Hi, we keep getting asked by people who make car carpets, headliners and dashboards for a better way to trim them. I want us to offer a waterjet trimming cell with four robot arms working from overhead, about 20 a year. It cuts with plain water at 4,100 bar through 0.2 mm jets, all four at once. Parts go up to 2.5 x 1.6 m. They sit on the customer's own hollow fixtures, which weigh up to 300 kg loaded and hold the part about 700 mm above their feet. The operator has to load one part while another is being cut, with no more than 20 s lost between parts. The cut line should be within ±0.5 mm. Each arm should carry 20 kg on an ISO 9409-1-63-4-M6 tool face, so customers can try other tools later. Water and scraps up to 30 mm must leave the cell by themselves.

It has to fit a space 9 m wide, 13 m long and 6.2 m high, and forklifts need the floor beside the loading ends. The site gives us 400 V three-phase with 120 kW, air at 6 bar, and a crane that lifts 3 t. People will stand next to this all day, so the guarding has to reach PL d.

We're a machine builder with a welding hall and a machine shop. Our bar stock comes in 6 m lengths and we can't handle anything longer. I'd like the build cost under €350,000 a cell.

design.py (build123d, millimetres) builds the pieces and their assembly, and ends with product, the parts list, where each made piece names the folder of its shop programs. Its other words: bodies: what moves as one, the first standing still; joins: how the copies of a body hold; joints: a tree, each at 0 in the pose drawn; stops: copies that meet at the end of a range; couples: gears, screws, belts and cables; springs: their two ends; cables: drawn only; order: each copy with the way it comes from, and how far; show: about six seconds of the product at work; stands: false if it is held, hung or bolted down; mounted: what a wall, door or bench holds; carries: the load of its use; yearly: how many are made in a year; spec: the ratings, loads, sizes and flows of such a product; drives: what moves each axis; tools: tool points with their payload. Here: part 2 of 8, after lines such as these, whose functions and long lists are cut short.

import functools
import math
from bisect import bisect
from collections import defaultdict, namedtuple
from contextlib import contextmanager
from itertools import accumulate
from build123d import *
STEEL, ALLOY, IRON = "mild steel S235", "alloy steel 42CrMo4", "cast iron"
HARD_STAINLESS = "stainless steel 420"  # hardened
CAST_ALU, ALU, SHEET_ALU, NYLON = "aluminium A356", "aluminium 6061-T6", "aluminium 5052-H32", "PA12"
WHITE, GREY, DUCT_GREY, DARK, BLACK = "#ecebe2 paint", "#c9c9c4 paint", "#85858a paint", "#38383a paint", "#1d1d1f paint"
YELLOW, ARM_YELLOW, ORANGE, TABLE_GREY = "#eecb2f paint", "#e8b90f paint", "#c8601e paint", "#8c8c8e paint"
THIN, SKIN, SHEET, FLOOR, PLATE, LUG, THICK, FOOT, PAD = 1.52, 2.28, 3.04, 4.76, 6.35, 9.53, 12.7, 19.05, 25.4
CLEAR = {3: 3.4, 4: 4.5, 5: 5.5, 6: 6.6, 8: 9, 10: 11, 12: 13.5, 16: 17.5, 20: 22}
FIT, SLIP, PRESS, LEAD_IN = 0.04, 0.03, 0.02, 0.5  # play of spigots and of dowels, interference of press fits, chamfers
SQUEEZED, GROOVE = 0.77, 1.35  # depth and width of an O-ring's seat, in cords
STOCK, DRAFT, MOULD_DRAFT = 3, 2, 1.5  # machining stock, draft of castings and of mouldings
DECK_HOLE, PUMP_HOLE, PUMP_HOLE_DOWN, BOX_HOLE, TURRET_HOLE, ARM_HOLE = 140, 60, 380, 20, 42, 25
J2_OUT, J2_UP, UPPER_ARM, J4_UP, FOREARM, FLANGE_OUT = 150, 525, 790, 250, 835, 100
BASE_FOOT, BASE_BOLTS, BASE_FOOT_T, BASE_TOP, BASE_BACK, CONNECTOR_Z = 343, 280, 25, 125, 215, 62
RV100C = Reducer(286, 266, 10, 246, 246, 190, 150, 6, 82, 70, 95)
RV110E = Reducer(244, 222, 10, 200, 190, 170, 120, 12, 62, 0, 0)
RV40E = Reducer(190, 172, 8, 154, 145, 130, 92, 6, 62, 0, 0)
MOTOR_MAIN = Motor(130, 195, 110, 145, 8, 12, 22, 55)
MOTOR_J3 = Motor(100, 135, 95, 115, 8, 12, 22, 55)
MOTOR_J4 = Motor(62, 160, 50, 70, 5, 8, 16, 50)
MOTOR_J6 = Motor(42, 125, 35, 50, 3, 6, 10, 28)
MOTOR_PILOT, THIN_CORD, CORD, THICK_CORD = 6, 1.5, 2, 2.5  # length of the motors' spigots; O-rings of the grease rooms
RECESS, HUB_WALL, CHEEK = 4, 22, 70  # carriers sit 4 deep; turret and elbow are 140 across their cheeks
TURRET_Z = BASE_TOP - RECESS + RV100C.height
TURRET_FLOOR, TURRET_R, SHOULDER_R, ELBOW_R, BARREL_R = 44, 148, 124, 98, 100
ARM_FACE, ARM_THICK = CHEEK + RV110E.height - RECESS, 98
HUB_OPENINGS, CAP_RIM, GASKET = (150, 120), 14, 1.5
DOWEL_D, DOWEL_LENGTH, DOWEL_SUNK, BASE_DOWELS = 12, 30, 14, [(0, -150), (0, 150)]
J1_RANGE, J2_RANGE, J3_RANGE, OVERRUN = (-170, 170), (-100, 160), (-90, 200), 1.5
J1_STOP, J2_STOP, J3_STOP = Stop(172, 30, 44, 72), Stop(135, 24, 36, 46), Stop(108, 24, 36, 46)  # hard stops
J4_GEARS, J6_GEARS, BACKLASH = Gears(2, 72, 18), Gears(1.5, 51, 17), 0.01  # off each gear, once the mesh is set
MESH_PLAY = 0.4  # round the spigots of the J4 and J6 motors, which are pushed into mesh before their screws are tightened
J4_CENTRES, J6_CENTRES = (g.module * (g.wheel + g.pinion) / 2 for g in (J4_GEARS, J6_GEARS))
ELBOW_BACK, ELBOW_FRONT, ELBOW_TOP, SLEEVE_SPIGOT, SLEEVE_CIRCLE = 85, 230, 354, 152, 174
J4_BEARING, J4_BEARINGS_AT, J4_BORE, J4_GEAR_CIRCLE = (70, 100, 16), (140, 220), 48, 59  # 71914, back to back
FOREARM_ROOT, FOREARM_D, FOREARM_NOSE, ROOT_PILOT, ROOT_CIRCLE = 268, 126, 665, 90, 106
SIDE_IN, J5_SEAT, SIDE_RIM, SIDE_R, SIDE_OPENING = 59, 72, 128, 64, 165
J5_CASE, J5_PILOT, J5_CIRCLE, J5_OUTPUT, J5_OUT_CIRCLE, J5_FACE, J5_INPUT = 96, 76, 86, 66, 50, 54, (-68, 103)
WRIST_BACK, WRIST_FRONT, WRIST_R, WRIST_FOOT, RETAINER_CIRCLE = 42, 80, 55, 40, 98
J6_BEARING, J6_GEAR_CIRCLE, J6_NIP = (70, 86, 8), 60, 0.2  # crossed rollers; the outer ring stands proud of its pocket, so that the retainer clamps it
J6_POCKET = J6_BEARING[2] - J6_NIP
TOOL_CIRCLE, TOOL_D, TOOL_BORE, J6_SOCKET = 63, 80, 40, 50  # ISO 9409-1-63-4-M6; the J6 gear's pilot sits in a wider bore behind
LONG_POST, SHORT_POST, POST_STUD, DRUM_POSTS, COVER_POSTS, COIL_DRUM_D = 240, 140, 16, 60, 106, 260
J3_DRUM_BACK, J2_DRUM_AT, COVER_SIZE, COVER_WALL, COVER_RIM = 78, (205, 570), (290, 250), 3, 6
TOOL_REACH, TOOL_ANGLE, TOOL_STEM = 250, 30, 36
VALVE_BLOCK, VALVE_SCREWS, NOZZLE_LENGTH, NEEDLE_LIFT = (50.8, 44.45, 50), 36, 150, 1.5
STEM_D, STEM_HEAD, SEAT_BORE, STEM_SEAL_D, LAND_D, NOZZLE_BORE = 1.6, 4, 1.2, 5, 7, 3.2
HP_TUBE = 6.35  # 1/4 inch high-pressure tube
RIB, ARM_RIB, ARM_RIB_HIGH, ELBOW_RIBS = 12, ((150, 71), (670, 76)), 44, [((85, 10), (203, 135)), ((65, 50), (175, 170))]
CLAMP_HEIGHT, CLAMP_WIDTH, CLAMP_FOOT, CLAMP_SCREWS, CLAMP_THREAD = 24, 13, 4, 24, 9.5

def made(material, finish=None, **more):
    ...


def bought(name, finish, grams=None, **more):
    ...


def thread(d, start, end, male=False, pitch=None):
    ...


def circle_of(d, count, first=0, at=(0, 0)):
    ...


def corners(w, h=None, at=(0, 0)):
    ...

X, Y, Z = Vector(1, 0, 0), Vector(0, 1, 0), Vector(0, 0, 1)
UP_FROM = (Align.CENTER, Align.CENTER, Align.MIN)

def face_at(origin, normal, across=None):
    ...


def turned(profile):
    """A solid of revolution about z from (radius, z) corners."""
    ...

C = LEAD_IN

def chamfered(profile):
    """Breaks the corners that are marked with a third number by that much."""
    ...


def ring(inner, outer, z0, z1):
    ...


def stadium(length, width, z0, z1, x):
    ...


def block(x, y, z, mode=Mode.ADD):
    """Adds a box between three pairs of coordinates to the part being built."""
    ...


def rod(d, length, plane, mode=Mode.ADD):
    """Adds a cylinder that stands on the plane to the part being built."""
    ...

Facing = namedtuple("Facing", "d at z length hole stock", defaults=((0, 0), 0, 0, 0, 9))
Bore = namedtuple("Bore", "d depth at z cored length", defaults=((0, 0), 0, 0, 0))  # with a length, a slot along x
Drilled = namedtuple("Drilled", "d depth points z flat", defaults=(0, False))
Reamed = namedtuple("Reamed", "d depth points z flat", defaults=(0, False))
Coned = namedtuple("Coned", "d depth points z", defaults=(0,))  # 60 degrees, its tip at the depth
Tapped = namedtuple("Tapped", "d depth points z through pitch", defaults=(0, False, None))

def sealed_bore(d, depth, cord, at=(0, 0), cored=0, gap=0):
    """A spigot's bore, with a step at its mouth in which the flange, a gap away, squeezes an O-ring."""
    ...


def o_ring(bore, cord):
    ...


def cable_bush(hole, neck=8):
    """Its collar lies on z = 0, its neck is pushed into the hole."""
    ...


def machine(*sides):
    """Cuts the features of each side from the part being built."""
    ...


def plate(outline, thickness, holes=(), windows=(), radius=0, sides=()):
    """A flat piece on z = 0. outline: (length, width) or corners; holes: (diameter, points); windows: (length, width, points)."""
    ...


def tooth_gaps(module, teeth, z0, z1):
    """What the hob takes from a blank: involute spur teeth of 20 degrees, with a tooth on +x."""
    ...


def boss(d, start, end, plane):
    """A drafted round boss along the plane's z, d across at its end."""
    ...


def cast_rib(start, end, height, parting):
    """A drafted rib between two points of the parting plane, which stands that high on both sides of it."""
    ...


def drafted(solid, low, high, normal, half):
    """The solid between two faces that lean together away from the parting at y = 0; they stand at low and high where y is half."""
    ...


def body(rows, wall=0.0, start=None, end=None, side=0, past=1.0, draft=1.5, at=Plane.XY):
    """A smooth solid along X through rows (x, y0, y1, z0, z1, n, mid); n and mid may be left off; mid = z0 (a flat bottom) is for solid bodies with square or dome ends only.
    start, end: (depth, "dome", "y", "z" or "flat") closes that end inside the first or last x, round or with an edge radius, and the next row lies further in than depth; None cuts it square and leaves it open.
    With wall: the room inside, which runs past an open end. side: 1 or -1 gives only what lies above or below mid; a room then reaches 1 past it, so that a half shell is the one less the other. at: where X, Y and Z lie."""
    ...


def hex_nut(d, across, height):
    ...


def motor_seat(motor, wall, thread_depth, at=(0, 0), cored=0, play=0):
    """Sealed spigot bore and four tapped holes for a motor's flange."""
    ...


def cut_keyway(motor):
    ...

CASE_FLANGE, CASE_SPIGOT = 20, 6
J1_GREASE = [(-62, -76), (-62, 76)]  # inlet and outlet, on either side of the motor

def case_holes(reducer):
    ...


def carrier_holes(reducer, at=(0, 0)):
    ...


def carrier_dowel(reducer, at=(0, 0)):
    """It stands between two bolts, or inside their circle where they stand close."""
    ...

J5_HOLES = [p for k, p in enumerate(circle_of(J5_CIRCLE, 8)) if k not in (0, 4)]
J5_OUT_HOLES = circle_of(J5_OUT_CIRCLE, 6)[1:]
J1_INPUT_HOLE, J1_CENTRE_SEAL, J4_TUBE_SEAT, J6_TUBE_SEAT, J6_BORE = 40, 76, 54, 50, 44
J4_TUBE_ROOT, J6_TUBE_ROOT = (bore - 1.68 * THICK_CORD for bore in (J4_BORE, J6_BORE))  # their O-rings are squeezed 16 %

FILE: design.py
@bought("ORING 39.8x2.5", "black rubber")
def make_j6_tube_ring():
    return o_ring(J6_TUBE_ROOT, THICK_CORD)


@bought("grease nipple DIN 71412 A M6", "zinc steel", 4, threads=[thread(6, (0, 0, 0), (0, 0, -6), True)])
def make_grease_nipple():
    with BuildPart() as part:
        add(turned([(0, -6), (3, -6), (3, 3), (2.2, 3), (2.2, 6), (3.25, 7.5), (2.2, 10), (0, 10)]))
        add(hex_nut(4, 7, 3))
    return part.part


@bought("cable grommet 42x42, NBR", "black rubber", 15, material="rubber NBR")
def make_turret_grommet():
    return cable_bush(TURRET_HOLE, 42)


@bought("cable grommet 25, NBR", "black rubber", 3, material="rubber NBR")
def make_arm_grommet():
    return cable_bush(ARM_HOLE)


J5_BORE, WRIST_LEADS = 24, [(6, (0, -5)), (4, (0, 5))]  # the J6 motor's cable and the jet's air tube
J4_WAY, J4_LEADS = J4_BORE - 10, list(zip((6, 6, 4), circle_of(18, 3, 210)))  # the cables of the J5 and J6 motors, and the air tube


def sealing_insert(bore, leads, squeeze):
    """Drawn free, that far into the wall."""
    with BuildPart() as part:
        Cylinder(bore / 2 + squeeze, 12, align=UP_FROM)
        machine((Plane.XY.offset(12), [Drilled(d, 12, [at]) for d, at in leads]))
    return part.part


@bought("split sealing insert 26x12 for a bore of 24, a 6 mm cable and a 4 mm tube, NBR", "black rubber", 5, material="rubber NBR")
def make_wrist_cable_seal():
    return sealing_insert(J5_BORE, WRIST_LEADS, 1)


@bought("split sealing insert 41x12 for a bore of 38, two 6 mm cables and a 4 mm tube, NBR", "black rubber", 17, material="rubber NBR")
def make_elbow_cable_seal():  # keeps the spray out of the hollow forearm, in which the leads twist
    return sealing_insert(J4_WAY, J4_LEADS, 1.5)


def tube_clamp(foot_angle):
    """The tube runs along x. Two screws of 5 kN each hold the foot against 18 N m; a coil winds up with 6.3 N m at most."""
    half = CLAMP_WIDTH / 2
    with BuildPart() as part:
        with BuildSketch():
            SlotCenterToCenter(CLAMP_SCREWS, CLAMP_WIDTH, rotation=foot_angle)
            with Locations(*circle_of(CLAMP_SCREWS, 2, foot_angle)):
                Circle(CLEAR[5] / 2, mode=Mode.SUBTRACT)
        extrude(amount=CLAMP_FOOT)
        block((-half, half), (-half, half), (0, CLAMP_HEIGHT + 8))
        rod(HP_TUBE, CLAMP_WIDTH, face_at((-half, 0, CLAMP_HEIGHT), X), Mode.SUBTRACT)
    return part.part


@bought("high-pressure tube clamp for 1/4 inch tube, two-hole foot along the tube", "stainless steel", 45)
def make_tube_clamp():
    return tube_clamp(0)


@bought("high-pressure tube clamp for 1/4 inch tube, two-hole foot across the tube", "stainless steel", 45)
def make_cross_tube_clamp():
    return tube_clamp(90)


def clamp_holes(points, z=0, through=False, angle=0):
    return Tapped(5, 12 if through else CLAMP_THREAD, [hole for at in points for hole in circle_of(CLAMP_SCREWS, 2, angle, at)], z, through)


STOP_THREAD = thread(16, (0, 0, 0), (0, 0, -15), True)


def stop_pin(stop):
    with BuildPart() as part:
        add(turned(chamfered([(0, -15), (8, -15, 1), (8, 0), (stop.pin / 2, 0), (stop.pin / 2, stop.height, 2), (0, stop.height)])))
        add(hex_nut(16, stop.collar * math.cos(math.radians(30)), 9))
    return part.part


@bought("hardened stop pin M16 with a polyurethane buffer sleeve, 30x72", "blackened steel", 380, threads=[STOP_THREAD])
def make_base_stop_pin():
    return stop_pin(J1_STOP)


@bought("hardened stop pin M16 with a polyurethane buffer sleeve, 24x46", "blackened steel", 170, threads=[STOP_THREAD])
def make_arm_stop_pin():
    return stop_pin(J2_STOP)


# ================================================================ arm castings: each is (skin with stock, core), then machined
def cast_piece(casting, *sides):
    skin, core = casting
    with BuildPart() as part:
        add(skin)
        add(core, mode=Mode.SUBTRACT)
        machine(*sides)
    return part.part


BASE_SEAT = BASE_TOP - RECESS - HUB_WALL
CONNECTOR_FACE = Plane((-BASE_BACK + (CONNECTOR_Z + STOCK) * math.tan(math.radians(DRAFT)), 0, CONNECTOR_Z), x_dir=Y,
                       z_dir=(-math.cos(math.radians(DRAFT)), 0, math.sin(math.radians(DRAFT))))
CONNECTOR_SCREWS, BOX_TOP, BOX_HALF = corners(132, 60), 110, 84
BOX_FLANKS = [Plane((-178, side * (BOX_HALF - (CONNECTOR_Z + STOCK) * math.tan(math.radians(DRAFT))), CONNECTOR_Z), x_dir=X,
                    z_dir=(0, side * math.cos(math.radians(DRAFT)), math.sin(math.radians(DRAFT)))) for side in (-1, 1)]  # for the battery and the air union
BASE_SIDES = [(Plane.XY.offset(BASE_FOOT_T), [Drilled(CLEAR[16], BASE_FOOT_T, corners(BASE_BOLTS))]),
              (Plane.XY.offset(BASE_TOP - RECESS), [Drilled(CLEAR[12], HUB_WALL, carrier_holes(RV100C)), Reamed(DOWEL_D + SLIP, HUB_WALL, carrier_dowel(RV100C))]),
              (CONNECTOR_FACE, [Tapped(5, 13, CONNECTOR_SCREWS)]),
              (face_at((0, 0, 0), -Z), [Reamed(DOWEL_D + SLIP, 19, BASE_DOWELS, flat=True)]),
              (Plane.XY.offset(BOX_TOP), [Tapped(16, 20, [(-J1_STOP.radius, 0)], through=True)]),
              (BOX_FLANKS[0], [Tapped(25, 27, [(0, 0)], through=True, pitch=1.5)]), (BOX_FLANKS[1], [Tapped(10, 27, [(0, 0)], through=True, pitch=1)])]


@functools.cache
def base_casting():
    with BuildPart() as skin:
        with BuildSketch(Plane.XY.offset(-STOCK)):
            RectangleRounded(BASE_FOOT, BASE_FOOT, 40)
        extrude(amount=BASE_FOOT_T + STOCK, taper=DRAFT)
        add(turned([(0, 0), (156, 0), (155, BASE_FOOT_T), (146, 36), (138, 100), (128, 116), (113, 118), (112, BASE_TOP + STOCK), (0, BASE_TOP + STOCK)]))
        with BuildSketch(Plane.XY.offset(-STOCK)):
            with Locations((-BASE_BACK + 60, 0)):
                RectangleRounded(120, 2 * BOX_HALF, 8)
        extrude(amount=BOX_TOP + STOCK, taper=DRAFT)
    with BuildPart() as core:
        add(turned([(0, -30), (128, -30), (130, -STOCK), (120, 88), (104, BASE_SEAT + 3), (92, BASE_SEAT + 3), (89, BASE_SEAT - STOCK), (61, BASE_SEAT - STOCK),
                    (58, BASE_SEAT + 3), (35, BASE_SEAT + 3), (34, BASE_TOP + 25), (0, BASE_TOP + 25)]))
        with BuildSketch(face_at((-100, 0, CONNECTOR_Z), -X)):
            RectangleRounded(112, 56, 12)
        extrude(amount=BASE_BACK - 80)
    return skin.part, core.part


@made(IRON, DARK)
def make_base():
    with BuildPart() as part:
        add(cast_piece(base_casting()))
        machine((face_at((0, 0, 0), -Z), [Facing(500)]), (face_at((0, 0, BASE_SEAT), -Z), [Facing(184, stock=STOCK + 1)]),
                (Plane.XY.offset(BASE_TOP), [Facing(240), Bore(RV100C.carrier, RECESS)]), *BASE_SIDES)
    return part.part


UPRIGHT = Plane((0, 0, 0), x_dir=Z, z_dir=Y)  # rows run up z, lie across x and are drawn from the mould along y
J2_AXIS = face_at((J2_OUT, 0, J2_UP), Y)
TURRET_ROWS = [(TURRET_Z + 20, 22, 134, -54, 54, 4), (300, 24, 160, -54, 54, 4), (380, 24, 222, -56, 56, 4), (450, 26, 258, -58, 58, 4),
               (J2_UP, 32, 268, -58, 58, 4), (560, 44, 256, -56, 56, 4)]
TURRET_ROOM = [(262, 40, 126, -38, 38, 4), (310, 40, 148, -38, 38, 4), (380, 42, 202, -36, 36, 4), (450, 64, 220, -32, 32, 4), (490, 84, 216, -30, 30, 4)]
COVER_STUDS, TURRET_HOLE_AT, TURRET_POCKET = circle_of(2 * COVER_POSTS, 4), (-6, 0), CASE_SPIGOT + 1
CENTRE_STEP = SQUEEZED * THICK_CORD - 1  # for the O-ring that parts the grease from the cable way
GROMMET_SEAT = TURRET_POCKET + CENTRE_STEP + 3
PUSH_OFF_HOLES = circle_of(RV100C.circle, 2, 90)  # hold the casting for machining, and let a drift push the reducer out


def grease_ports(motor):
    """Inlet and outlet of a grease room, on either side of its motor."""
    return [(0, side * (motor.square / 2 + 11)) for side in (-1, 1)]


def grease_holes(motor):
    return [Drilled(5, 32, grease_ports(motor)), Tapped(6, 22, grease_ports(motor))]


TURRET_CLAMPS = [(-100, -77), (-100, 77)]
TURRET_SIDES = [
    (face_at((0, 0, TURRET_Z), -Z), [Facing(384, stock=12), *sealed_bore(RV100C.spigot, TURRET_POCKET, CORD), Tapped(10, 24, case_holes(RV100C)), Drilled(CLEAR[6], TURRET_FLOOR + 4, PUSH_OFF_HOLES),
                                     Bore(J1_CENTRE_SEAL + 2 * THICK_CORD, CENTRE_STEP, z=-TURRET_POCKET),
                                     Bore(TURRET_HOLE + 11, 3, TURRET_HOLE_AT, -TURRET_POCKET - CENTRE_STEP), Bore(TURRET_HOLE, TURRET_FLOOR - 3, TURRET_HOLE_AT, -GROMMET_SEAT)]),
    (face_at((0, 0, TURRET_Z + TURRET_FLOOR), Z), [Facing(186, (-RV100C.offset, 0), stock=12), *motor_seat(MOTOR_MAIN, MOTOR_PILOT + 1, 17, (-RV100C.offset, 0)),
                                                   Bore(J1_INPUT_HOLE, TURRET_FLOOR - 12, (-RV100C.offset, 0), -MOTOR_PILOT - 1),
                                                   Drilled(5, TURRET_FLOOR - 6, J1_GREASE), Tapped(6, 22, J1_GREASE), clamp_holes(TURRET_CLAMPS)]),
    (face_at((J2_OUT, -CHEEK, J2_UP), -Y), [Facing(260, hole=170), *sealed_bore(RV110E.spigot, CASE_SPIGOT + 1, CORD, cored=180), Tapped(10, 23, case_holes(RV110E))]),
    (face_at((J2_OUT, CHEEK, J2_UP), Y), [Facing(260, hole=90), *motor_seat(MOTOR_MAIN, MOTOR_PILOT + 1, 17, cored=100), Tapped(8, 19, COVER_STUDS), *grease_holes(MOTOR_MAIN)])]


def joint_core(reducer, motor, plane):
    """The grease room between a reducer and its motor, with a print through each cheek."""
    wide, narrow = reducer.spigot / 2 - 5, motor.spigot / 2 - 5
    return plane.location * turned([(0, -CHEEK - 30), (wide - 1, -CHEEK - 30), (wide, -CHEEK), (wide + 1, -37), (wide + 16, -26), (wide + 17, 0), (wide + 16, 30), (wide + 4, 40), (narrow + 1, 44), (narrow, CHEEK), (narrow - 1, CHEEK + 30), (0, CHEEK + 30)])


@functools.cache
def turret_casting():
    with BuildPart() as floor:
        with BuildSketch(Plane.XY.offset(TURRET_Z - 20)):
            Circle(TURRET_R)
            Polygon((-168, 0), (-165, -60), (-128, -74), (0, -74), (0, 74), (-128, 74), (-165, 60), align=None)
        extrude(amount=TURRET_FLOOR + 40)
    with BuildPart() as skin:
        add(drafted(floor.part, TURRET_Z - 1.5, TURRET_Z + TURRET_FLOOR + 1, Z, TURRET_R))
        add(body(TURRET_ROWS, at=UPRIGHT))
        add([boss(2 * SHOULDER_R, 0, way * (CHEEK + STOCK), J2_AXIS) for way in (-1, 1)])
    with BuildPart() as core:
        add(body(TURRET_ROOM, start=(14, "flat"), at=UPRIGHT))
        add(joint_core(RV110E, MOTOR_MAIN, J2_AXIS))
    return skin.part, core.part


@made(IRON, ARM_YELLOW)
def make_turret():
    return cast_piece(turret_casting(), *TURRET_SIDES)


UPPER_ARM_ROWS = [(-116, -116, 116, 8, 92, 5, 50), (10, -116, 116, 8, 92, 5, 50), (110, -88, 96, 8, 94, 4, 50), (230, -56, 82, 8, 96, 3.5, 50), (400, -40, 88, 8, 98, 3.5, 50),
                  (570, -42, 90, 8, 96, 3.5, 50), (690, -68, 94, 8, 94, 4, 50), (780, -96, 96, 8, 92, 5, 50), (UPPER_ARM + 96, -96, 96, 8, 92, 5, 50)]
UPPER_ARM_ROOM = [(20, -62, 62, 32, 74, 4, 50), (110, -64, 72, 26, 80, 4, 50), (230, -43, 69, 20, 84, 3.5, 50), (400, -28, 76, 20, 86, 3.5, 50),
                  (570, -30, 78, 20, 84, 3.5, 50), (690, -46, 68, 26, 80, 4, 50), (775, -48, 48, 32, 74, 4, 50)]
HUBS = [(x, reducer, opening) for x, reducer, opening in zip((0, UPPER_ARM), (RV110E, RV40E), HUB_OPENINGS)]
HUB_SEAT, SPOT_FACE = RECESS + HUB_WALL, 10
ARM_CLAMPS, ARM_STOPS = [(260, -15), (540, -20)], [(J2_STOP.radius, 0), (UPPER_ARM - J3_STOP.radius, 0)]


def cap_screws(opening, at=(0, 0)):
    return circle_of(opening + CAP_RIM, 3, 0, at)


UPPER_ARM_SIDES = [
    (face_at((0, 0, 0), -Z), [f for x, reducer, _ in HUBS for f in (Facing(reducer.carrier + 40, (x, 0)), Bore(reducer.carrier, RECESS, (x, 0)),
                                                                    Drilled(CLEAR[12], HUB_WALL + 4, carrier_holes(reducer, (x, 0)), -RECESS),
                                                                    Reamed(DOWEL_D + SLIP, HUB_WALL + 4, carrier_dowel(reducer, (x, 0)), -RECESS))]
     + [*(Facing(d, at, -SPOT_FACE, stock=4) for d, points in ((42, ARM_CLAMPS), (J2_STOP.collar + 4, ARM_STOPS)) for at in points),
        clamp_holes(ARM_CLAMPS, -SPOT_FACE, True), Tapped(16, 18, ARM_STOPS, -SPOT_FACE, True)]),
    (face_at((0, 0, ARM_THICK), Z), [f for x, reducer, opening in HUBS for f in (Facing(opening + 2 * CAP_RIM + 10, (x, 0), hole=opening - 10),
                                                                                 Facing(opening - 8, (x, 0), HUB_SEAT - ARM_THICK, stock=5), Tapped(5, 12, cap_screws(opening, (x, 0))))])]


@functools.cache
def upper_arm_casting():
    with BuildPart() as skin:
        add(body(UPPER_ARM_ROWS, start=(116, "z"), end=(96, "z")))
        add(cast_rib(*ARM_RIB, ARM_RIB_HIGH, Plane.XY.offset(UPPER_ARM_ROWS[0][-1])))
        for x, reducer, opening in HUBS:
            add([boss(reducer.carrier + 28, 45, -STOCK, Plane((x, 0, 0))), boss(opening + 2 * CAP_RIM, 55, ARM_THICK + STOCK, Plane((x, 0, 0)))])
    with BuildPart() as core:
        add(body(UPPER_ARM_ROOM))
        for x, _, opening in HUBS:
            r = opening / 2
            add(Pos(x, 0) * turned([(0, HUB_SEAT + STOCK), (r - 2, HUB_SEAT + STOCK), (r + 2, 50), (r, ARM_THICK), (r - 1, ARM_THICK + 30), (0, ARM_THICK + 30)]))
    return skin.part, core.part


@made(CAST_ALU, ARM_YELLOW)
def make_upper_arm():
    return cast_piece(upper_arm_casting(), *UPPER_ARM_SIDES)


J3_AXIS, J4_AXIS = face_at((0, 0, 0), Y), face_at((0, 0, J4_UP), X)
ELBOW_ROWS = [(-30, 0, 84, -48, 48, 3.5), (20, 10, 140, -52, 52, 3.5), (75, 45, 188, -55, 55, 3.5), (120, 82, 212, -58, 58, 4), (170, 88, 222, -66, 66, 4), (220, 92, 220, -74, 74, 4)]
ELBOW_ROOM = [(48, 106, 146, -32, 32, 3.5), (75, 96, 168, -36, 36, 3.5), (98, 94, 180, -38, 38, 3.5), (125, 105, 198, -43, 43, 4), (170, 106, 202, -48, 48, 4), (215, 108, 198, -50, 50, 4)]  # a wall parts it from J3's grease
J4_MOTOR_AT = (0, J4_CENTRES)
DRUM_STUDS = [(-J3_DRUM_BACK, way * DRUM_POSTS / 2) for way in (-1, 1)]
SOLENOID_X, SOLENOID_SCREWS = 150, [(-30, 0), (30, 0)]
ELBOW_CLAMP, J4_GREASE = (-33, 70), [(-58, 0), (58, 0)]
ELBOW_SIDES = [
    (face_at((0, -CHEEK, 0), -Y), [Facing(208, hole=125), *sealed_bore(RV40E.spigot, CASE_SPIGOT + 1, CORD, cored=135), Tapped(8, 19, case_holes(RV40E))]),
    (face_at((0, CHEEK, 0), Y), [Facing(208, hole=75), *motor_seat(MOTOR_J3, MOTOR_PILOT + 1, 17, cored=85), Tapped(8, 19, DRUM_STUDS), *grease_holes(MOTOR_J3), clamp_holes([ELBOW_CLAMP])]),
    (face_at((ELBOW_FRONT, 0, J4_UP), X), [Facing(208, hole=130), *sealed_bore(SLEEVE_SPIGOT, 30, CORD, cored=142), Tapped(6, 16, circle_of(SLEEVE_CIRCLE, 6))]),
    (face_at((ELBOW_BACK, 0, J4_UP), -X), [Facing(92, J4_MOTOR_AT, stock=30), Facing(J4_TUBE_SEAT + 14), *motor_seat(MOTOR_J4, 24, 11, J4_MOTOR_AT, play=MESH_PLAY), Bore(J4_TUBE_SEAT, 22, cored=46),
                                           *(Facing(32, at) for at in J4_GREASE), Tapped(6, 20, J4_GREASE, through=True)]),
    (face_at((SOLENOID_X, 0, ELBOW_TOP), Z), [Facing(50, length=70), Tapped(5, 12, SOLENOID_SCREWS)])]


@functools.cache
def elbow_casting():
    barrel = turned([(0, 70), (BARREL_R - 22, 70), (BARREL_R - 5, 92), (BARREL_R, 115), (BARREL_R, 245), (0, 245)])
    with BuildPart() as pads:
        rod(86, 40, face_at((70, 0, J4_UP - J4_CENTRES), X))
        add(J4_AXIS.location * barrel)
    with BuildPart() as skin:
        add(drafted(pads.part, ELBOW_BACK - 1, ELBOW_FRONT + STOCK - 1, X, BARREL_R))
        add(body(ELBOW_ROWS, at=UPRIGHT))
        add([cast_rib(*ends, CHEEK - 2, Plane.XZ) for ends in ELBOW_RIBS])
        add([boss(2 * ELBOW_R, 0, way * (CHEEK + STOCK), J3_AXIS) for way in (-1, 1)])
        add(drafted(stadium(64, 40, ELBOW_TOP - 20, ELBOW_TOP + 10, SOLENOID_X), 0, ELBOW_TOP + 2, Z, 20))
    with BuildPart() as core:
        add(joint_core(RV40E, MOTOR_J3, J3_AXIS))
        add(body(ELBOW_ROOM, start=(14, "flat"), at=UPRIGHT))
        add(J4_AXIS.location * turned([(0, 50), (24, 50), (24, 104), (76, 104), (82, 111), (82, 194), (71, 205), (71, ELBOW_FRONT + 35), (0, ELBOW_FRONT + 35)]))
    return skin.part, core.part


@made(CAST_ALU, ARM_YELLOW)
def make_elbow():
    return cast_piece(elbow_casting(), *ELBOW_SIDES)


LENGTHWISE, ALONG_X = Plane((0, 0, 0), x_dir=X, z_dir=-Y), face_at((0, 0, 0), X)  # rows run along x and lie across z
SIDE_ARM_ROWS = [(470, 14, 52, -24, 24, 3), (505, 4, 92, -46, 46, 3.5), (550, 0, 118, -56, 56, 4), (620, 8, 122, -59, 59, 4), (665, 44, 122, -59, 59, 4), (710, 63, 122, -58, 58, 4), (760, 64, 120, -56, 56, 4)]
SIDE_ARM_ROOM = [(494, 20, 58, -24, 24, 3), (518, 16, 88, -37, 37, 3.5), (550, 16, 106, -44, 44, 4), (620, 22, 110, -46, 46, 4), (660, 58, 110, -45, 45, 4), (700, 76, 108, -42, 42, 4)]
SIDE_MIDDLE, CLAMP_PADS = FOREARM - SIDE_OPENING / 2, (310, 600)
SIDE_SCREWS = [(x, y) for x in (-SIDE_OPENING / 2, 0, SIDE_OPENING / 2) for y in (-57, 57)]
FOREARM_SIDES = [
    (face_at((FOREARM_ROOT, 0, 0), -X), [Facing(134, hole=70), Bore(ROOT_PILOT, 6, cored=80), Tapped(6, 16, circle_of(ROOT_CIRCLE, 6))]),
    (face_at((SIDE_MIDDLE, 0, SIDE_RIM), Z), [Facing(2 * SIDE_R + 8, length=SIDE_OPENING, hole=90), Tapped(4, 12, SIDE_SCREWS),
                                              Facing(J5_CASE + 2, (SIDE_OPENING / 2, 0), J5_SEAT - SIDE_RIM, hole=60, stock=4),
                                              Bore(J5_PILOT, 18, (SIDE_OPENING / 2, 0), J5_SEAT - SIDE_RIM, 68),
                                              Tapped(5, 16, [(x + SIDE_OPENING / 2, y) for x, y in J5_HOLES], J5_SEAT - SIDE_RIM, True)])]
FOREARM_CLAMP = [(face_at((720, -SIDE_R, 92), -Y, -Z), [clamp_holes([(0, 0)])])]


@functools.cache
def forearm_casting():
    r = FOREARM_D / 2
    tube = turned([(0, FOREARM_ROOT - 10), (r, FOREARM_ROOT - 10), (r, FOREARM_NOSE - 30), (r - 5, FOREARM_NOSE - 12), (r - 18, FOREARM_NOSE - 2), (0, FOREARM_NOSE + 6)])
    with BuildPart() as skin:
        add(drafted(ALONG_X.location * tube, FOREARM_ROOT - STOCK + 1, 900, X, r))
        add(body(SIDE_ARM_ROWS, start=(20, "dome"), at=LENGTHWISE))
        add([boss(30, r - 6, r + 1, face_at((x, 0, -4), Y * side)) for x in CLAMP_PADS for side in (-1, 1)])  # pads for the vises
        add(drafted(stadium(SIDE_OPENING, 2 * SIDE_R, 50, 140, SIDE_MIDDLE), SIDE_IN + 2, SIDE_RIM + 2, Z, SIDE_R))
    with BuildPart() as core:
        add(ALONG_X.location * turned([(0, FOREARM_ROOT - 35), (40, FOREARM_ROOT - 35), (40, FOREARM_ROOT + 24), (r - 9, FOREARM_ROOT + 44), (r - 9, FOREARM_NOSE - 34), (r - 20, FOREARM_NOSE - 14), (0, FOREARM_NOSE - 6)]))
        add(body(SIDE_ARM_ROOM, start=(14, "dome"), at=LENGTHWISE))
        add(stadium(SIDE_OPENING, 100, J5_SEAT + STOCK, SIDE_RIM + 30, SIDE_MIDDLE))
        add(stadium(SIDE_OPENING - 90, 70, J5_SEAT - 1, SIDE_RIM, SIDE_MIDDLE - 10))
        rod(68, 60, Plane((FOREARM, 0, SIDE_IN - 25)))
    return skin.part, core.part


@made(CAST_ALU, BLACK)
def make_forearm():
    return cast_piece(forearm_casting(), *FOREARM_SIDES, *FOREARM_CLAMP)


J6_MOTOR_AT, WRIST_CLAMP, J6_GREASE = (0, J6_CENTRES), (0, -73), [(-35, 0), (35, 0)]
WRIST_SIDES = [
    (face_at((WRIST_FRONT - J6_NIP, 0, 0), X), [Facing(2 * WRIST_R + 8, hole=36), Facing(72, (0, -J6_CENTRES)), *sealed_bore(J6_BEARING[1], J6_POCKET, THIN_CORD, cored=46, gap=J6_NIP),
                                       Bore(82, 20, z=-J6_POCKET, cored=46), Tapped(4, 11, circle_of(RETAINER_CIRCLE, 6)), clamp_holes([WRIST_CLAMP])]),
    (face_at((WRIST_BACK, 0, 0), -X), [Facing(66, J6_MOTOR_AT), Facing(J6_TUBE_SEAT + 10), *motor_seat(MOTOR_J6, 29, 7, J6_MOTOR_AT, play=MESH_PLAY), Bore(J6_TUBE_SEAT, 12, cored=44),
                                       *(Facing(32, at) for at in J6_GREASE), Tapped(6, 10, J6_GREASE, through=True)]),
    (face_at((0, 0, J5_FACE + 2), Z), [Facing(92, (20, 0), length=60), Bore(J5_OUTPUT, 2), Drilled(J5_BORE, 20, [(0, 0)], -2), Drilled(CLEAR[6], 20, J5_OUT_HOLES, -2)]),
    (face_at((0, 0, WRIST_FOOT), -Z), [Facing(36, at, stock=5) for at in ((0, -21), (-14, 0), (0, 21))])]


@functools.cache
def wrist_casting():
    with BuildPart() as head:
        rod(2 * WRIST_R, 60, face_at((WRIST_BACK - 10, 0, 0), X))
        rod(64, 60, face_at((WRIST_BACK - 10, 0, -J6_CENTRES), X))
    with BuildPart() as foot:
        with BuildSketch(Plane.XY.offset(30)):
            Circle(40)
            Polygon((0, -40), (56, -36), (57.5, 0), (56, 36), (0, 40), align=None)
        extrude(amount=40)
    with BuildPart() as skin:
        add(drafted(head.part, WRIST_BACK - 1, WRIST_FRONT + 2, X, WRIST_R))
        add(drafted(foot.part, WRIST_FOOT - 2, J5_FACE + 4, Z, 40))
    return skin.part, ALONG_X.location * ring(0, 46, WRIST_BACK - 25, WRIST_FRONT + 25)


@made(CAST_ALU, "#c4c6c8 paint")
def make_wrist():
    return cast_piece(wrist_casting(), *WRIST_SIDES)


# ================================================================ turned parts and gears of the forearm and wrist
def turned_piece(profile, *sides):
    with BuildPart() as part:
        add(turned(profile))
        machine(*sides)
    return part.part


REAR_BEARING, FRONT_BEARING = J4_BEARINGS_AT
SEAL_AT, SLEEVE_FLANGE, ROOT_FLANGE = FRONT_BEARING + J4_BEARING[2] + 2, ELBOW_FRONT + 12, FOREARM_ROOT - 16
J4_SEAT, J4_JOURNAL = (J4_BEARING[1] - PRESS) / 2, (J4_BEARING[0] + PRESS) / 2
SLEEVE = chamfered([(J4_SEAT, REAR_BEARING, C), (58, REAR_BEARING, C), (58, 205), (SLEEVE_SPIGOT / 2 - FIT, 215), (SLEEVE_SPIGOT / 2 - FIT, ELBOW_FRONT), (96, ELBOW_FRONT, C), (96, SLEEVE_FLANGE, 2),
                    (74, SLEEVE_FLANGE), (64, SEAL_AT + 11), (J4_SEAT, SEAL_AT + 11, C), (J4_SEAT, FRONT_BEARING), (46, FRONT_BEARING), (46, REAR_BEARING + J4_BEARING[2]), (J4_SEAT, REAR_BEARING + J4_BEARING[2])])
SLEEVE_CLAMP = (0, -SLEEVE_CIRCLE / 2)
SLEEVE_SIDES = [(Plane.XY.offset(SLEEVE_FLANGE), [Drilled(CLEAR[6], 12, circle_of(SLEEVE_CIRCLE, 6)), clamp_holes([SLEEVE_CLAMP], through=True)])]


@made(IRON, ARM_YELLOW)
def make_j4_bearing_sleeve():  # iron grows with the heat as the bearings do
    return turned_piece(SLEEVE, *SLEEVE_SIDES)


J4_SPACER = chamfered([(J4_BEARING[0] / 2 + 0.1, REAR_BEARING + J4_BEARING[2], C), (39.5, REAR_BEARING + J4_BEARING[2], C), (39.5, FRONT_BEARING, C), (J4_BEARING[0] / 2 + 0.1, FRONT_BEARING, C)])


@made(ALLOY, "steel")
def make_j4_spacer():
    """Ground to the length of the sleeve's shoulder, which gives the pair its preload; it carries the press's force to the front inner ring."""
    return turned(J4_SPACER)


# The gear's lip clamps the inner rings and the spacer, and its face stays clear of the spindle's end. The rear ring slides on.
J4_GEAR_FACE, J4_GEAR_SCREWS, J4_DOWEL, J4_REAR_JOURNAL = REAR_BEARING - 4, circle_of(J4_GEAR_CIRCLE, 8), circle_of(J4_GEAR_CIRCLE, 1, 22.5), (J4_BEARING[0] - PRESS / 2) / 2
SPINDLE_END = J4_GEAR_FACE + 0.5
SPINDLE = chamfered([(J4_BORE / 2, SPINDLE_END, C), (J4_REAR_JOURNAL, SPINDLE_END, C), (J4_REAR_JOURNAL, FRONT_BEARING - 3), (J4_JOURNAL, FRONT_BEARING - 1),
                     (J4_JOURNAL, SEAL_AT - 2), (40, SEAL_AT - 2, 1), (40, ROOT_FLANGE), (FOREARM_D / 2, ROOT_FLANGE, C), (FOREARM_D / 2, FOREARM_ROOT, C),
                     (ROOT_PILOT / 2 - FIT, FOREARM_ROOT), (ROOT_PILOT / 2 - FIT, FOREARM_ROOT + 5, C), (J4_BORE / 2, FOREARM_ROOT + 5, C)])
SPINDLE_SIDES = [(face_at((0, 0, SPINDLE_END), -Z), [Tapped(5, 11, J4_GEAR_SCREWS), Reamed(6, 8, J4_DOWEL)]),
                 (Plane.XY.offset(FOREARM_ROOT), [Drilled(CLEAR[6], 16, circle_of(ROOT_CIRCLE, 6))]),
                 (face_at((0, 0, ROOT_FLANGE), -Z), [Drilled(11, 8, circle_of(ROOT_CIRCLE, 6), flat=True)])]


@made(ALLOY, "blackened steel")
def make_j4_spindle():
    return turned_piece(SPINDLE, *SPINDLE_SIDES)


def tip_radius(gears, teeth):
    return gears.module * (teeth + 2) / 2


def gear_piece(profile, module, teeth, z0, z1, *sides):
    """A turned blank with teeth from z0 to z1."""
    with BuildPart() as part:
        add(turned(profile))
        machine(*sides)
        add(tooth_gaps(module, teeth, z0, z1), mode=Mode.SUBTRACT)
    return part.part


J4_TEETH, J4_LIP = (J4_GEAR_FACE - 18, J4_GEAR_FACE), J4_REAR_JOURNAL + FIT / 2
J4_GEAR = chamfered([(J4_BORE / 2, J4_TEETH[0], C), (tip_radius(J4_GEARS, J4_GEARS.wheel), J4_TEETH[0]), (tip_radius(J4_GEARS, J4_GEARS.wheel), J4_GEAR_FACE), (39.5, J4_GEAR_FACE),
                     (39.5, REAR_BEARING), (J4_LIP, REAR_BEARING, C), (J4_LIP, J4_GEAR_FACE), (J4_BORE / 2, J4_GEAR_FACE)])
J4_GEAR_SIDES = [(face_at((0, 0, J4_TEETH[0]), -Z), [Drilled(CLEAR[5], 18, J4_GEAR_SCREWS), Reamed(6 + SLIP, 18, J4_DOWEL)])]


@made(ALLOY, "steel")
def make_j4_gear():
    return gear_piece(J4_GEAR, J4_GEARS.module, J4_GEARS.wheel, *J4_TEETH, *J4_GEAR_SIDES)


def pinion_profile(gears, motor, teeth, hub):
    """In the motor's coordinates; the bore is a press fit on the shaft."""
    bore, tip, root = (motor.shaft - PRESS) / 2, tip_radius(gears, gears.pinion), gears.module * (gears.pinion - 3.5) / 2
    return chamfered([(bore, teeth[0], C), (tip, teeth[0]), (tip, teeth[1]), (root, teeth[1]), (root, hub, C), (bore, hub, C)])


def pinion(profile, gears, motor, teeth):
    with BuildPart() as part:
        add(gear_piece(profile, gears.module, gears.pinion, *teeth))
        cut_keyway(motor)
    return part.part


J4_PINION_TEETH = (ELBOW_BACK - J4_GEAR_FACE - 1, ELBOW_BACK - J4_TEETH[0] + 1)
J4_PINION = pinion_profile(J4_GEARS, MOTOR_J4, J4_PINION_TEETH, -20)


@made(ALLOY, "steel")
def make_j4_pinion():
    return pinion(J4_PINION, J4_GEARS, MOTOR_J4, J4_PINION_TEETH)


J6_SEAT, J6_PILOT = WRIST_FRONT - J6_BEARING[2], J6_SOCKET - 1.5 * FIT
J6_TEETH = (J6_SEAT - 13, J6_SEAT - 1)
J6_GEAR = chamfered([(J6_BORE / 2, J6_TEETH[0], C), (tip_radius(J6_GEARS, J6_GEARS.wheel), J6_TEETH[0]), (tip_radius(J6_GEARS, J6_GEARS.wheel), J6_TEETH[1]), (36.3, J6_TEETH[1]), (36.3, J6_SEAT),
                     (J6_PILOT / 2, J6_SEAT), (J6_PILOT / 2, J6_SEAT + 3, C), (J6_BORE / 2, J6_SEAT + 3, C)])
J6_GEAR_SIDES = [(face_at((0, 0, J6_TEETH[0]), -Z), [Drilled(CLEAR[4], 13, circle_of(J6_GEAR_CIRCLE, 6))])]


@made(ALLOY, "steel")
def make_j6_gear():
    return gear_piece(J6_GEAR, J6_GEARS.module, J6_GEARS.wheel, *J6_TEETH, *J6_GEAR_SIDES)


J6_PINION_TEETH = (WRIST_BACK - J6_TEETH[1] + 0.5, WRIST_BACK - J6_TEETH[0] + 1)
J6_PINION = pinion_profile(J6_GEARS, MOTOR_J6, J6_PINION_TEETH, -8)

@made(ALLOY, "steel")
def make_j6_pinion():
    return pinion(J6_PINION, J6_GEARS, MOTOR_J6, J6_PINION_TEETH)


def grooved(profile, grooves, *sides):
    """grooves: root diameter, start and width of each."""
    with BuildPart() as part:
        add(turned(profile))
        add([ring(root, root + 12, z, z + width) for root, z, width in grooves], mode=Mode.SUBTRACT)
        machine(*sides)
    return part.part


def centre_tube(face, wall, seat, bore, end):
    """Pressed into a casting's back wall, it runs on into the gear's bore and parts the grease from the cable way."""
    inner, press, nose = bore / 2 - 5, seat / 2 + 1.5 * PRESS, bore / 2 - 0.25
    return chamfered([(inner, face - 3, 1), (seat / 2 + 3, face - 3, C), (seat / 2 + 3, face), (press, face), (press, face + wall, C), (nose, face + wall), (nose, end, C), (inner, end, 1)])


J4_TUBE, J4_TUBE_GROOVE = centre_tube(ELBOW_BACK, 19, J4_TUBE_SEAT, J4_BORE, J4_TEETH[0] + 14), (J4_TUBE_ROOT, J4_TEETH[0] + 6, 3.15)
J6_TUBE, J6_TUBE_GROOVE = centre_tube(WRIST_BACK, 10, J6_TUBE_SEAT, J6_BORE, J6_TEETH[0] + 12), (J6_TUBE_ROOT, J6_TEETH[0] + 5, 3.15)


@made(ALU, "aluminium")
def make_j4_centre_tube():
    return grooved(J4_TUBE, [J4_TUBE_GROOVE])


@made(ALU, "aluminium")
def make_j6_centre_tube():
    return grooved(J6_TUBE, [J6_TUBE_GROOVE])


RETAINER = chamfered([(41, WRIST_FRONT), (WRIST_R, WRIST_FRONT, C), (WRIST_R, WRIST_FRONT + 8, C), (43.5, WRIST_FRONT + 8, C), (43.5, WRIST_FRONT + 2), (41, WRIST_FRONT + 2)])
RETAINER_SIDES = [(Plane.XY.offset(WRIST_FRONT + 8), [Drilled(CLEAR[4], 8, circle_of(RETAINER_CIRCLE, 6))])]


@made(ALU, "aluminium")
def make_j6_retainer():
    return turned_piece(RETAINER, *RETAINER_SIDES)


TOOL_FLANGE = chamfered([(J6_SOCKET / 2, J6_SEAT, C), ((J6_BEARING[0] + PRESS) / 2, J6_SEAT, C), ((J6_BEARING[0] + PRESS) / 2, WRIST_FRONT), (37.5, WRIST_FRONT, C), (37.5, WRIST_FRONT + 10), (TOOL_D / 2, WRIST_FRONT + 10, C), (TOOL_D / 2, FLANGE_OUT, C), (TOOL_BORE / 2, FLANGE_OUT, C), (TOOL_BORE / 2, J6_SEAT + 4), (J6_SOCKET / 2, J6_SEAT + 4)])
TOOL_SCREWS, TOOL_DOWEL = circle_of(TOOL_CIRCLE, 4, 45), [(0, TOOL_CIRCLE / 2)]
TOOL_FLANGE_SIDES = [(Plane.XY.offset(FLANGE_OUT), [Tapped(6, 10, TOOL_SCREWS), Reamed(6, 8, TOOL_DOWEL)]),
                     (face_at((0, 0, J6_SEAT), -Z), [Tapped(4, 9, circle_of(J6_GEAR_CIRCLE, 6))])]


@made("stainless steel 304")
def make_tool_flange():
    return turned_piece(TOOL_FLANGE, *TOOL_FLANGE_SIDES)


# ================================================================ covers and fittings of the arm
def hub_cap(opening):
    """The loom passes its centre, on the joint's axis."""
    with BuildPart() as part:
        Cylinder(opening / 2 + CAP_RIM, SHEET, align=UP_FROM)
        machine((Plane.XY.offset(SHEET), [Drilled(CLEAR[5], SHEET, cap_screws(opening)), Drilled(ARM_HOLE, SHEET, [(0, 0)])]))
    return part.part


@made(SHEET_ALU, ARM_YELLOW)
def make_shoulder_cap():
    return hub_cap(HUB_OPENINGS[0])


@made(SHEET_ALU, ARM_YELLOW)
def make_elbow_cap():
    return hub_cap(HUB_OPENINGS[1])


def washer_sides(reducer):
    return [(Plane.XY.offset(PLATE), [Drilled(CLEAR[12], PLATE, carrier_holes(reducer))])]


def washer_ring(reducer):
    """Spreads the preload of a carrier's screws over the aluminium hub."""
    with BuildPart() as part:
        add(ring(reducer.out_circle - 38, reducer.out_circle + 19, 0, PLATE))
        machine(*washer_sides(reducer))
    return part.part


@made(ALLOY, "blackened steel")
def make_j2_washer_ring():
    return washer_ring(RV110E)


@made(ALLOY, "blackened steel")
def make_j3_washer_ring():
    return washer_ring(RV40E)


def sector(inner, outer, start, end):
    with BuildSketch() as outline:
        with BuildLine():
            arcs = [CenterArc((0, 0), r, start, end - start) for r in (inner, outer)]
            for k in (0, 1):
                Line(arcs[0] @ k, arcs[1] @ k)
        make_face()
    return outline.sketch


def stop_plate(reducer, stop, held, free):
    """Lies under two screws of a reducer's case; its tab fills the angles that the stop pin never reaches, less the overrun."""
    margin, angles = OVERRUN + math.degrees(math.asin(stop.pin / 2 / stop.radius)), [22.5 + 45 * k for k in held]
    with BuildPart() as part:
        with BuildSketch():
            add(sector(reducer.body / 2 + 1, min(reducer.flange / 2 + 10, stop.radius - stop.pin / 2 - 1), min(angles[0] - 9, free[0] + margin - 4), max(angles[1] + 9, free[1] - margin + 4)))
            add(sector(reducer.circle / 2, stop.radius + stop.pin / 2, free[0] + margin, free[1] - margin))
        extrude(amount=FOOT)
        machine((Plane.XY.offset(FOOT), [Drilled(CLEAR[reducer.screw], FOOT, [case_holes(reducer)[k] for k in held])]))
    return part.part


J1_HELD, J2_HELD, J3_HELD = (-1, 0), (-4, -3), (0, 1)


@made(ALLOY, "blackened steel")
def make_j1_stop_plate():
    return stop_plate(RV100C, J1_STOP, J1_HELD, (J1_RANGE[1] - 180, J1_RANGE[0] + 180))


@made(ALLOY, "blackened steel")
def make_j2_stop_plate():
    return stop_plate(RV110E, J2_STOP, J2_HELD, (-270 - J2_RANGE[0], 90 - J2_RANGE[1]))


@made(ALLOY, "blackened steel")
def make_j3_stop_plate():
    return stop_plate(RV40E, J3_STOP, J3_HELD, (-90 - J3_RANGE[0], 270 - J3_RANGE[1]))


def post_profile(length):
    return chamfered([(0, -POST_STUD), (4, -POST_STUD, 0.8), (4, 0), (7.9, 0, C), (7.9, length, C), (0, length)])


def post_threads(length):
    return [thread(8, (0, 0, -POST_STUD), (0, 0, -2), True), thread(8, (0, 0, length), (0, 0, length - 17))]


def post_sides(length):
    """The tapped end, and a cross hole for a tommy bar."""
    return [(Plane.XY.offset(length), [Tapped(8, 17, [(0, 0)])]), (face_at((8, 0, length - 40), X), [Drilled(5, 16, [(0, 0)])])]


@made("stainless steel 303", threads=post_threads(LONG_POST))
def make_long_post():
    return turned_piece(post_profile(LONG_POST), *post_sides(LONG_POST))


@made("stainless steel 303", threads=post_threads(SHORT_POST))
def make_short_post():
    return turned_piece(post_profile(SHORT_POST), *post_sides(SHORT_POST))


COVER_TOP, COVER_LEAN = LONG_POST + COVER_WALL, math.radians(MOULD_DRAFT)
COVER_BACK = Plane((-COVER_SIZE[0] / 2 - (COVER_TOP - J2_DRUM_AT[0] + CHEEK) * math.tan(COVER_LEAN), J2_UP - J2_DRUM_AT[1], J2_DRUM_AT[0] - CHEEK),
                   x_dir=(math.sin(COVER_LEAN), 0, math.cos(COVER_LEAN)), z_dir=(-math.cos(COVER_LEAN), 0, math.sin(COVER_LEAN)))
DRUM_SCREWS = [(-DRUM_POSTS / 2, 0), (DRUM_POSTS / 2, 0)]
COVER_SIDES = [(COVER_BACK, [Drilled(CLEAR[8], COVER_WALL, DRUM_SCREWS)])]


def cover_hood(inset=0):
    side = inset * (1 - math.sin(COVER_LEAN)) / math.cos(COVER_LEAN)
    with BuildPart() as part:
        with BuildSketch(Plane.XY.offset(COVER_TOP - inset)):
            RectangleRounded(COVER_SIZE[0] - 2 * side, COVER_SIZE[1] - 2 * side, 55 - side)
        extrude(amount=COVER_TOP - inset - COVER_RIM, dir=-Z, taper=-MOULD_DRAFT)
        fillet(part.edges().group_by(Axis.Z)[-1], 10 - inset)
    return part.part


def cover_moulding():
    """A hood on four posts, open toward the turret; the motor's cable comes in past the shoulder."""
    with BuildPart() as part:
        add(cover_hood())
        add(cover_hood(COVER_WALL), mode=Mode.SUBTRACT)
        machine((Plane.XY.offset(COVER_TOP), [Drilled(CLEAR[8], COVER_WALL, COVER_STUDS)]))
    return part.part


@made("ABS", ARM_YELLOW.replace("paint", "plastic"))
def make_j2_motor_cover():
    with BuildPart() as part:
        add(cover_moulding())
        machine(*COVER_SIDES)
    return part.part


@made(SHEET_ALU)
def make_cover_backing_plate():  # spreads the load of the drum's posts over the cover's wall
    return plate((180, 130), SHEET, [(CLEAR[8], [(x, J2_UP - J2_DRUM_AT[1]) for x, _ in DRUM_SCREWS])], radius=10)


DRUM_RIM, DRUM_FACE, DRUM_RECESS = -55, 25, 56


def drum_form(inset=0):
    r = COIL_DRUM_D / 2 - inset
    with BuildPart() as part:
        with BuildSketch(Plane.XZ) as outline:
            Polygon((0, DRUM_RIM), (r, DRUM_RIM), (r - 2, DRUM_FACE - inset), (DRUM_RECESS + 4 + inset, DRUM_FACE - inset), (DRUM_RECESS + inset, COVER_WALL - inset), (0, COVER_WALL - inset), align=None)
            fillet([v for v in outline.vertices() if v.X > r - 3 and v.Y > 0], 14 - inset)
            fillet([v for v in outline.vertices() if 0 < v.X < r / 2 and v.Y > 10], 5 - inset)
            fillet([v for v in outline.vertices() if 0 < v.X < r / 2 and v.Y < 10], 2 + inset)
        revolve(axis=Axis.Z)
    return part.part


@made("ABS", ORANGE)
def make_coil_drum():
    """Guards the spare turns of water tube, from which it is re-coned; the floor of its centre recess sits on two posts."""
    with BuildPart() as part:
        add(drum_form())
        add(drum_form(COVER_WALL), mode=Mode.SUBTRACT)
        machine((Plane.XY.offset(COVER_WALL), [Drilled(CLEAR[8], COVER_WALL, DRUM_SCREWS)]))
    return part.part


@made(NYLON, BLACK)
def make_forearm_cover():
    with BuildPart() as part:
        add(stadium(SIDE_OPENING, 2 * SIDE_R, 0, 4, 0))
        with BuildPart() as crown:
            add(stadium(SIDE_OPENING, 104, 0, 12, 0))
            fillet(crown.edges().group_by(Axis.Z)[-1], 7)
        add(stadium(SIDE_OPENING, 94, 0, 8, 0), mode=Mode.SUBTRACT)
        machine((Plane.XY.offset(4), [Drilled(CLEAR[4], 4, SIDE_SCREWS)]))
    return part.part


@made("rubber NBR", "black rubber")
def make_forearm_gasket():
    with BuildPart() as part:
        add(stadium(SIDE_OPENING, 2 * SIDE_R, 0, GASKET, 0))
        add(stadium(SIDE_OPENING, 100, 0, GASKET, 0), mode=Mode.SUBTRACT)
        machine((Plane.XY.offset(GASKET), [Drilled(CLEAR[4], GASKET, SIDE_SCREWS)]))
    return part.part


CONNECTOR_PLATE, PLUG_WINDOW, PLUG_SCREWS, PLUG_FLANGE, PLUG_HEIGHT = (152, 80), (86, 35), corners(103, 32), 5, 100  # heavy-duty connector, size 16 B
CONNECTOR_SIDES = [(Plane.XY.offset(PLATE), [Tapped(4, PLATE, PLUG_SCREWS, through=True)])]
PANEL_THREAD = [thread(25, (0, 0, 0), (0, 0, -12), True, 1.5)]


@made("stainless steel 304")
def make_connector_plate():
    return plate(CONNECTOR_PLATE, PLATE, [(CLEAR[5], CONNECTOR_SCREWS)], [(*PLUG_WINDOW, [(0, 0)])], 5, CONNECTOR_SIDES)


@made("rubber NBR", "black rubber")
def make_connector_gasket():
    return plate(CONNECTOR_PLATE, GASKET, [(CLEAR[5], CONNECTOR_SCREWS)], [(112, 56, [(0, 0)])], 5)


def panel_fitting(d, height):
    return turned([(0, -12), (12.5, -12), (12.5, 0), (d / 2, 0), (d / 2, height - 2), (d / 2 - 2, height), (0, height)])


@bought("keyed heavy-duty modular connector 16 B with gasket and latched hood, IP67, 690 V: 8 contacts of 70 A, 20 of 20 A and 25 for signals", "#8f9092 paint", 750)
def make_base_connector():
    with BuildPart() as part:
        for size, height in (((113, 43), PLUG_FLANGE), ((93, 43), PLUG_HEIGHT), ((PLUG_WINDOW[0] - 4, PLUG_WINDOW[1] - 4), -20)):
            with BuildSketch():
                RectangleRounded(*size, 5)
            extrude(amount=height)
        machine((Plane.XY.offset(PLUG_FLANGE), [Drilled(CLEAR[4], PLUG_FLANGE, PLUG_SCREWS)]))
    return part.part


@bought("encoder back-up battery 3.6 V 2.6 Ah in a screw-top holder M25", "black plastic", 90, threads=PANEL_THREAD)
def make_encoder_battery():
    return panel_fitting(32, 55)


@bought("push-in bulkhead union M10x1 for 6 mm air tube", "nickel", 15, threads=[thread(10, (0, 0, 0), (0, 0, -12), True, 1)])
def make_air_union():
    return turned([(3, -12), (5, -12), (5, 0), (6.5, 0), (6.5, 16), (3, 16)])


@bought("solenoid valve 3/2, 24 V 5 W, 6 bar, in an IP67 box", "#b9b7c6 plastic", 500)
def make_jet_solenoid():
    with BuildPart() as part:
        with BuildSketch():
            RectangleRounded(170, 90, 10)
        extrude(amount=42)
        machine((Plane.XY.offset(42), [Drilled(CLEAR[5], 42, SOLENOID_SCREWS)]))
    return part.part


# ================================================================ cutting head; z runs from the nozzle up to the actuator
# Water at 4100 bar lifts the stem with 820 N; the spring shuts it with 1130 to 1320 N; air at 6 bar opens it with 1440 N.
ADAPTER = chamfered([(0, -4), (TOOL_BORE / 2 - FIT / 2, -4, C), (TOOL_BORE / 2 - FIT / 2, 0), (TOOL_D / 2, 0, C), (TOOL_D / 2, 12, C), (TOOL_STEM / 2 + 4, 12), (TOOL_STEM / 2, 16), (TOOL_STEM / 2, TOOL_REACH + 30, 1), (0, TOOL_REACH + 30)])
VALVE_SEAT_FACE = Plane((0, 0, TOOL_REACH), x_dir=(0, -math.sin(math.radians(TOOL_ANGLE)), -math.cos(math.radians(TOOL_ANGLE))), z_dir=X)
VALVE_HOLES, VALVE_DOWELS = [(-VALVE_SCREWS / 2, 0), (VALVE_SCREWS / 2, 0)], [(-VALVE_SCREWS / 2, -14), (VALVE_SCREWS / 2, 14)]
TOOL_CLAMP, CLAMP_FLAT = tuple(VALVE_SEAT_FACE.to_local_coords(Vector(0, 0, 160)))[:2], 15
ADAPTER_SIDES = [(Plane.XY.offset(12), [Drilled(CLEAR[6], 12, TOOL_SCREWS), Drilled(6.1, 12, TOOL_DOWEL)]),
                 (VALVE_SEAT_FACE, [Facing(80, stock=TOOL_STEM / 2), Facing(42, TOOL_CLAMP, CLAMP_FLAT, stock=4), Tapped(6, 18, VALVE_HOLES, through=True), clamp_holes([TOOL_CLAMP], CLAMP_FLAT, angle=TOOL_ANGLE)])]
ADAPTER_PINS = [(VALVE_SEAT_FACE, [Reamed(6, 7, VALVE_DOWELS, flat=True)])]


@made(ALU, "aluminium")
def make_head_bracket():
    return turned_piece(ADAPTER, *ADAPTER_SIDES, *ADAPTER_PINS)


VALVE_HALF, VALVE_BACK, FINE, GLAND_D, GLAND_PITCH = VALVE_BLOCK[2] / 2, 16, 1.5, 14.29, 1.411  # gland 9/16-18 UNF for 1/4 inch tube
VALVE_FRONT, SEAT_Z, SEAL_Z, BACKUP_Z, NOSE_Z, INLET_Z = VALVE_BLOCK[1] - VALVE_BACK, -8, 2, 6, 10, -3
VALVE_SIDES = [
    (Plane.XY.offset(VALVE_HALF), [Bore(18.5, VALVE_HALF - NOSE_Z), Tapped(20, 11, [(0, 0)], through=True, pitch=FINE), Bore(12, NOSE_Z - BACKUP_Z, z=NOSE_Z - VALVE_HALF),
                                   Drilled(STEM_SEAL_D, BACKUP_Z - SEAL_Z, [(0, 0)], BACKUP_Z - VALVE_HALF, True), Drilled(4, SEAL_Z - SEAT_Z, [(0, 0)], SEAL_Z - VALVE_HALF)]),
    (face_at((0, 0, -VALVE_HALF), -Z), [Bore(12.5, VALVE_HALF + SEAT_Z), Tapped(14, 12, [(0, 0)], through=True, pitch=FINE)]),
    (face_at((0, VALVE_FRONT, 0), Y), [Drilled(CLEAR[6], VALVE_BLOCK[1], VALVE_HOLES), Tapped(GLAND_D, 10, [(0, -INLET_Z)], pitch=GLAND_PITCH),
                                       Drilled(2.5, VALVE_FRONT - 1, [(0, -INLET_Z)]), Coned(HP_TUBE, 20, [(0, -INLET_Z)])])]  # the tube's cone seats at 60 degrees
WEEP_Z = NOSE_Z + 2.2
VALVE_WEEPS = [(face_at((VALVE_BLOCK[0] / 2, 0, 0), X), [Drilled(2, 20, [(0, WEEP_Z), (0, SEAT_Z - 2.5)])]),  # vent the rooms behind the stem seal, round the seat
               (face_at((0, VALVE_FRONT - 12, -VALVE_HALF), -Z), [Drilled(2, 17, [(0, 0)])])]  # and under the gland
VALVE_PINS = [(face_at((0, -VALVE_BACK, 0), -Y), [Reamed(6 + SLIP, 7, [(-x, y) for x, y in VALVE_DOWELS])])]


@made(HARD_STAINLESS, threads=[thread(20, (0, 0, VALVE_HALF), (0, 0, VALVE_HALF - 11), pitch=FINE), thread(14, (0, 0, -VALVE_HALF), (0, 0, 12 - VALVE_HALF), pitch=FINE)])
def make_valve_body():
    with BuildPart() as part:
        block((-VALVE_BLOCK[0] / 2, VALVE_BLOCK[0] / 2), (-VALVE_BACK, VALVE_FRONT), (-VALVE_HALF, VALVE_HALF))
        machine(*VALVE_SIDES, *VALVE_WEEPS, *VALVE_PINS)
    return part.part


@bought("high-pressure gland and collar 9/16-18 UNF, 4100 bar", "stainless steel", 25, threads=[thread(GLAND_D, (0, 0, 0), (0, 0, -8), True, GLAND_PITCH)])
def make_water_gland():
    with BuildPart() as part:
        add(ring(HP_TUBE, GLAND_D, -8, 8))
        add(Pos(0, 0, 8) * hex_nut(HP_TUBE, 16, 8))
    return part.part


TUBE_TOP = SEAT_Z - 5
TUBE_END = TUBE_TOP - NOZZLE_LENGTH
VALVE_SEAT = [(SEAT_BORE / 2, TUBE_TOP), (LAND_D / 2, TUBE_TOP), (6.1, TUBE_TOP + 0.6), (6.1, SEAT_Z - 0.6), (LAND_D / 2, SEAT_Z), (SEAT_BORE / 2, SEAT_Z)]


def spanner_flats(across, length, z):
    return [(face_at((side * across / 2, 0, z), X * side, Z), [Facing(length, stock=2)]) for side in (-1, 1)]


@made(HARD_STAINLESS)
def make_valve_seat():  # seals on two narrow lands
    return turned(VALVE_SEAT)


NOZZLE_TUBE = chamfered([(NOZZLE_BORE / 2, TUBE_END), (6, TUBE_END), (6, TUBE_END + 2), (7, TUBE_END + 3), (7, TUBE_END + 14), (7.9, TUBE_END + 14, C), (7.9, TUBE_TOP - 18, C),
                         (7, TUBE_TOP - 18), (7, TUBE_TOP - 3), (6, TUBE_TOP - 2), (6, TUBE_TOP), (NOZZLE_BORE / 2, TUBE_TOP)])
NOZZLE_THREADS = [thread(14, (0, 0, TUBE_TOP - 2), (0, 0, TUBE_TOP - 14), True, FINE), thread(14, (0, 0, TUBE_END + 2), (0, 0, TUBE_END + 11), True, FINE)]


NOZZLE_FLATS = spanner_flats(14, 18, TUBE_TOP - 34)


@made(HARD_STAINLESS, threads=NOZZLE_THREADS)
def make_nozzle_tube():  # at 4100 bar the bore bears 765 MPa under the threads; at 42 HRC it yields at about 1100
    return turned_piece(NOZZLE_TUBE, *NOZZLE_FLATS)


@bought("sapphire orifice 0.2 mm in its mount", "stainless steel", 2)
def make_orifice():
    return turned(chamfered([(0.1, TUBE_END), (LAND_D / 2, TUBE_END), (6, TUBE_END - 0.6), (6, TUBE_END - 3, 0.3), (2, TUBE_END - 3), (2, TUBE_END - 8), (0.6, TUBE_END - 8), (0.6, TUBE_END - 1), (0.1, TUBE_END - 1)]))


CAP_TOP, NOZZLE_TIP = TUBE_END + 10, TUBE_END - 9
NOZZLE_CAP = chamfered([(2.05, NOZZLE_TIP), (10.5, NOZZLE_TIP, 4), (10.5, CAP_TOP, C), (6.25, CAP_TOP), (6.25, TUBE_END - 3), (2.05, TUBE_END - 3)])
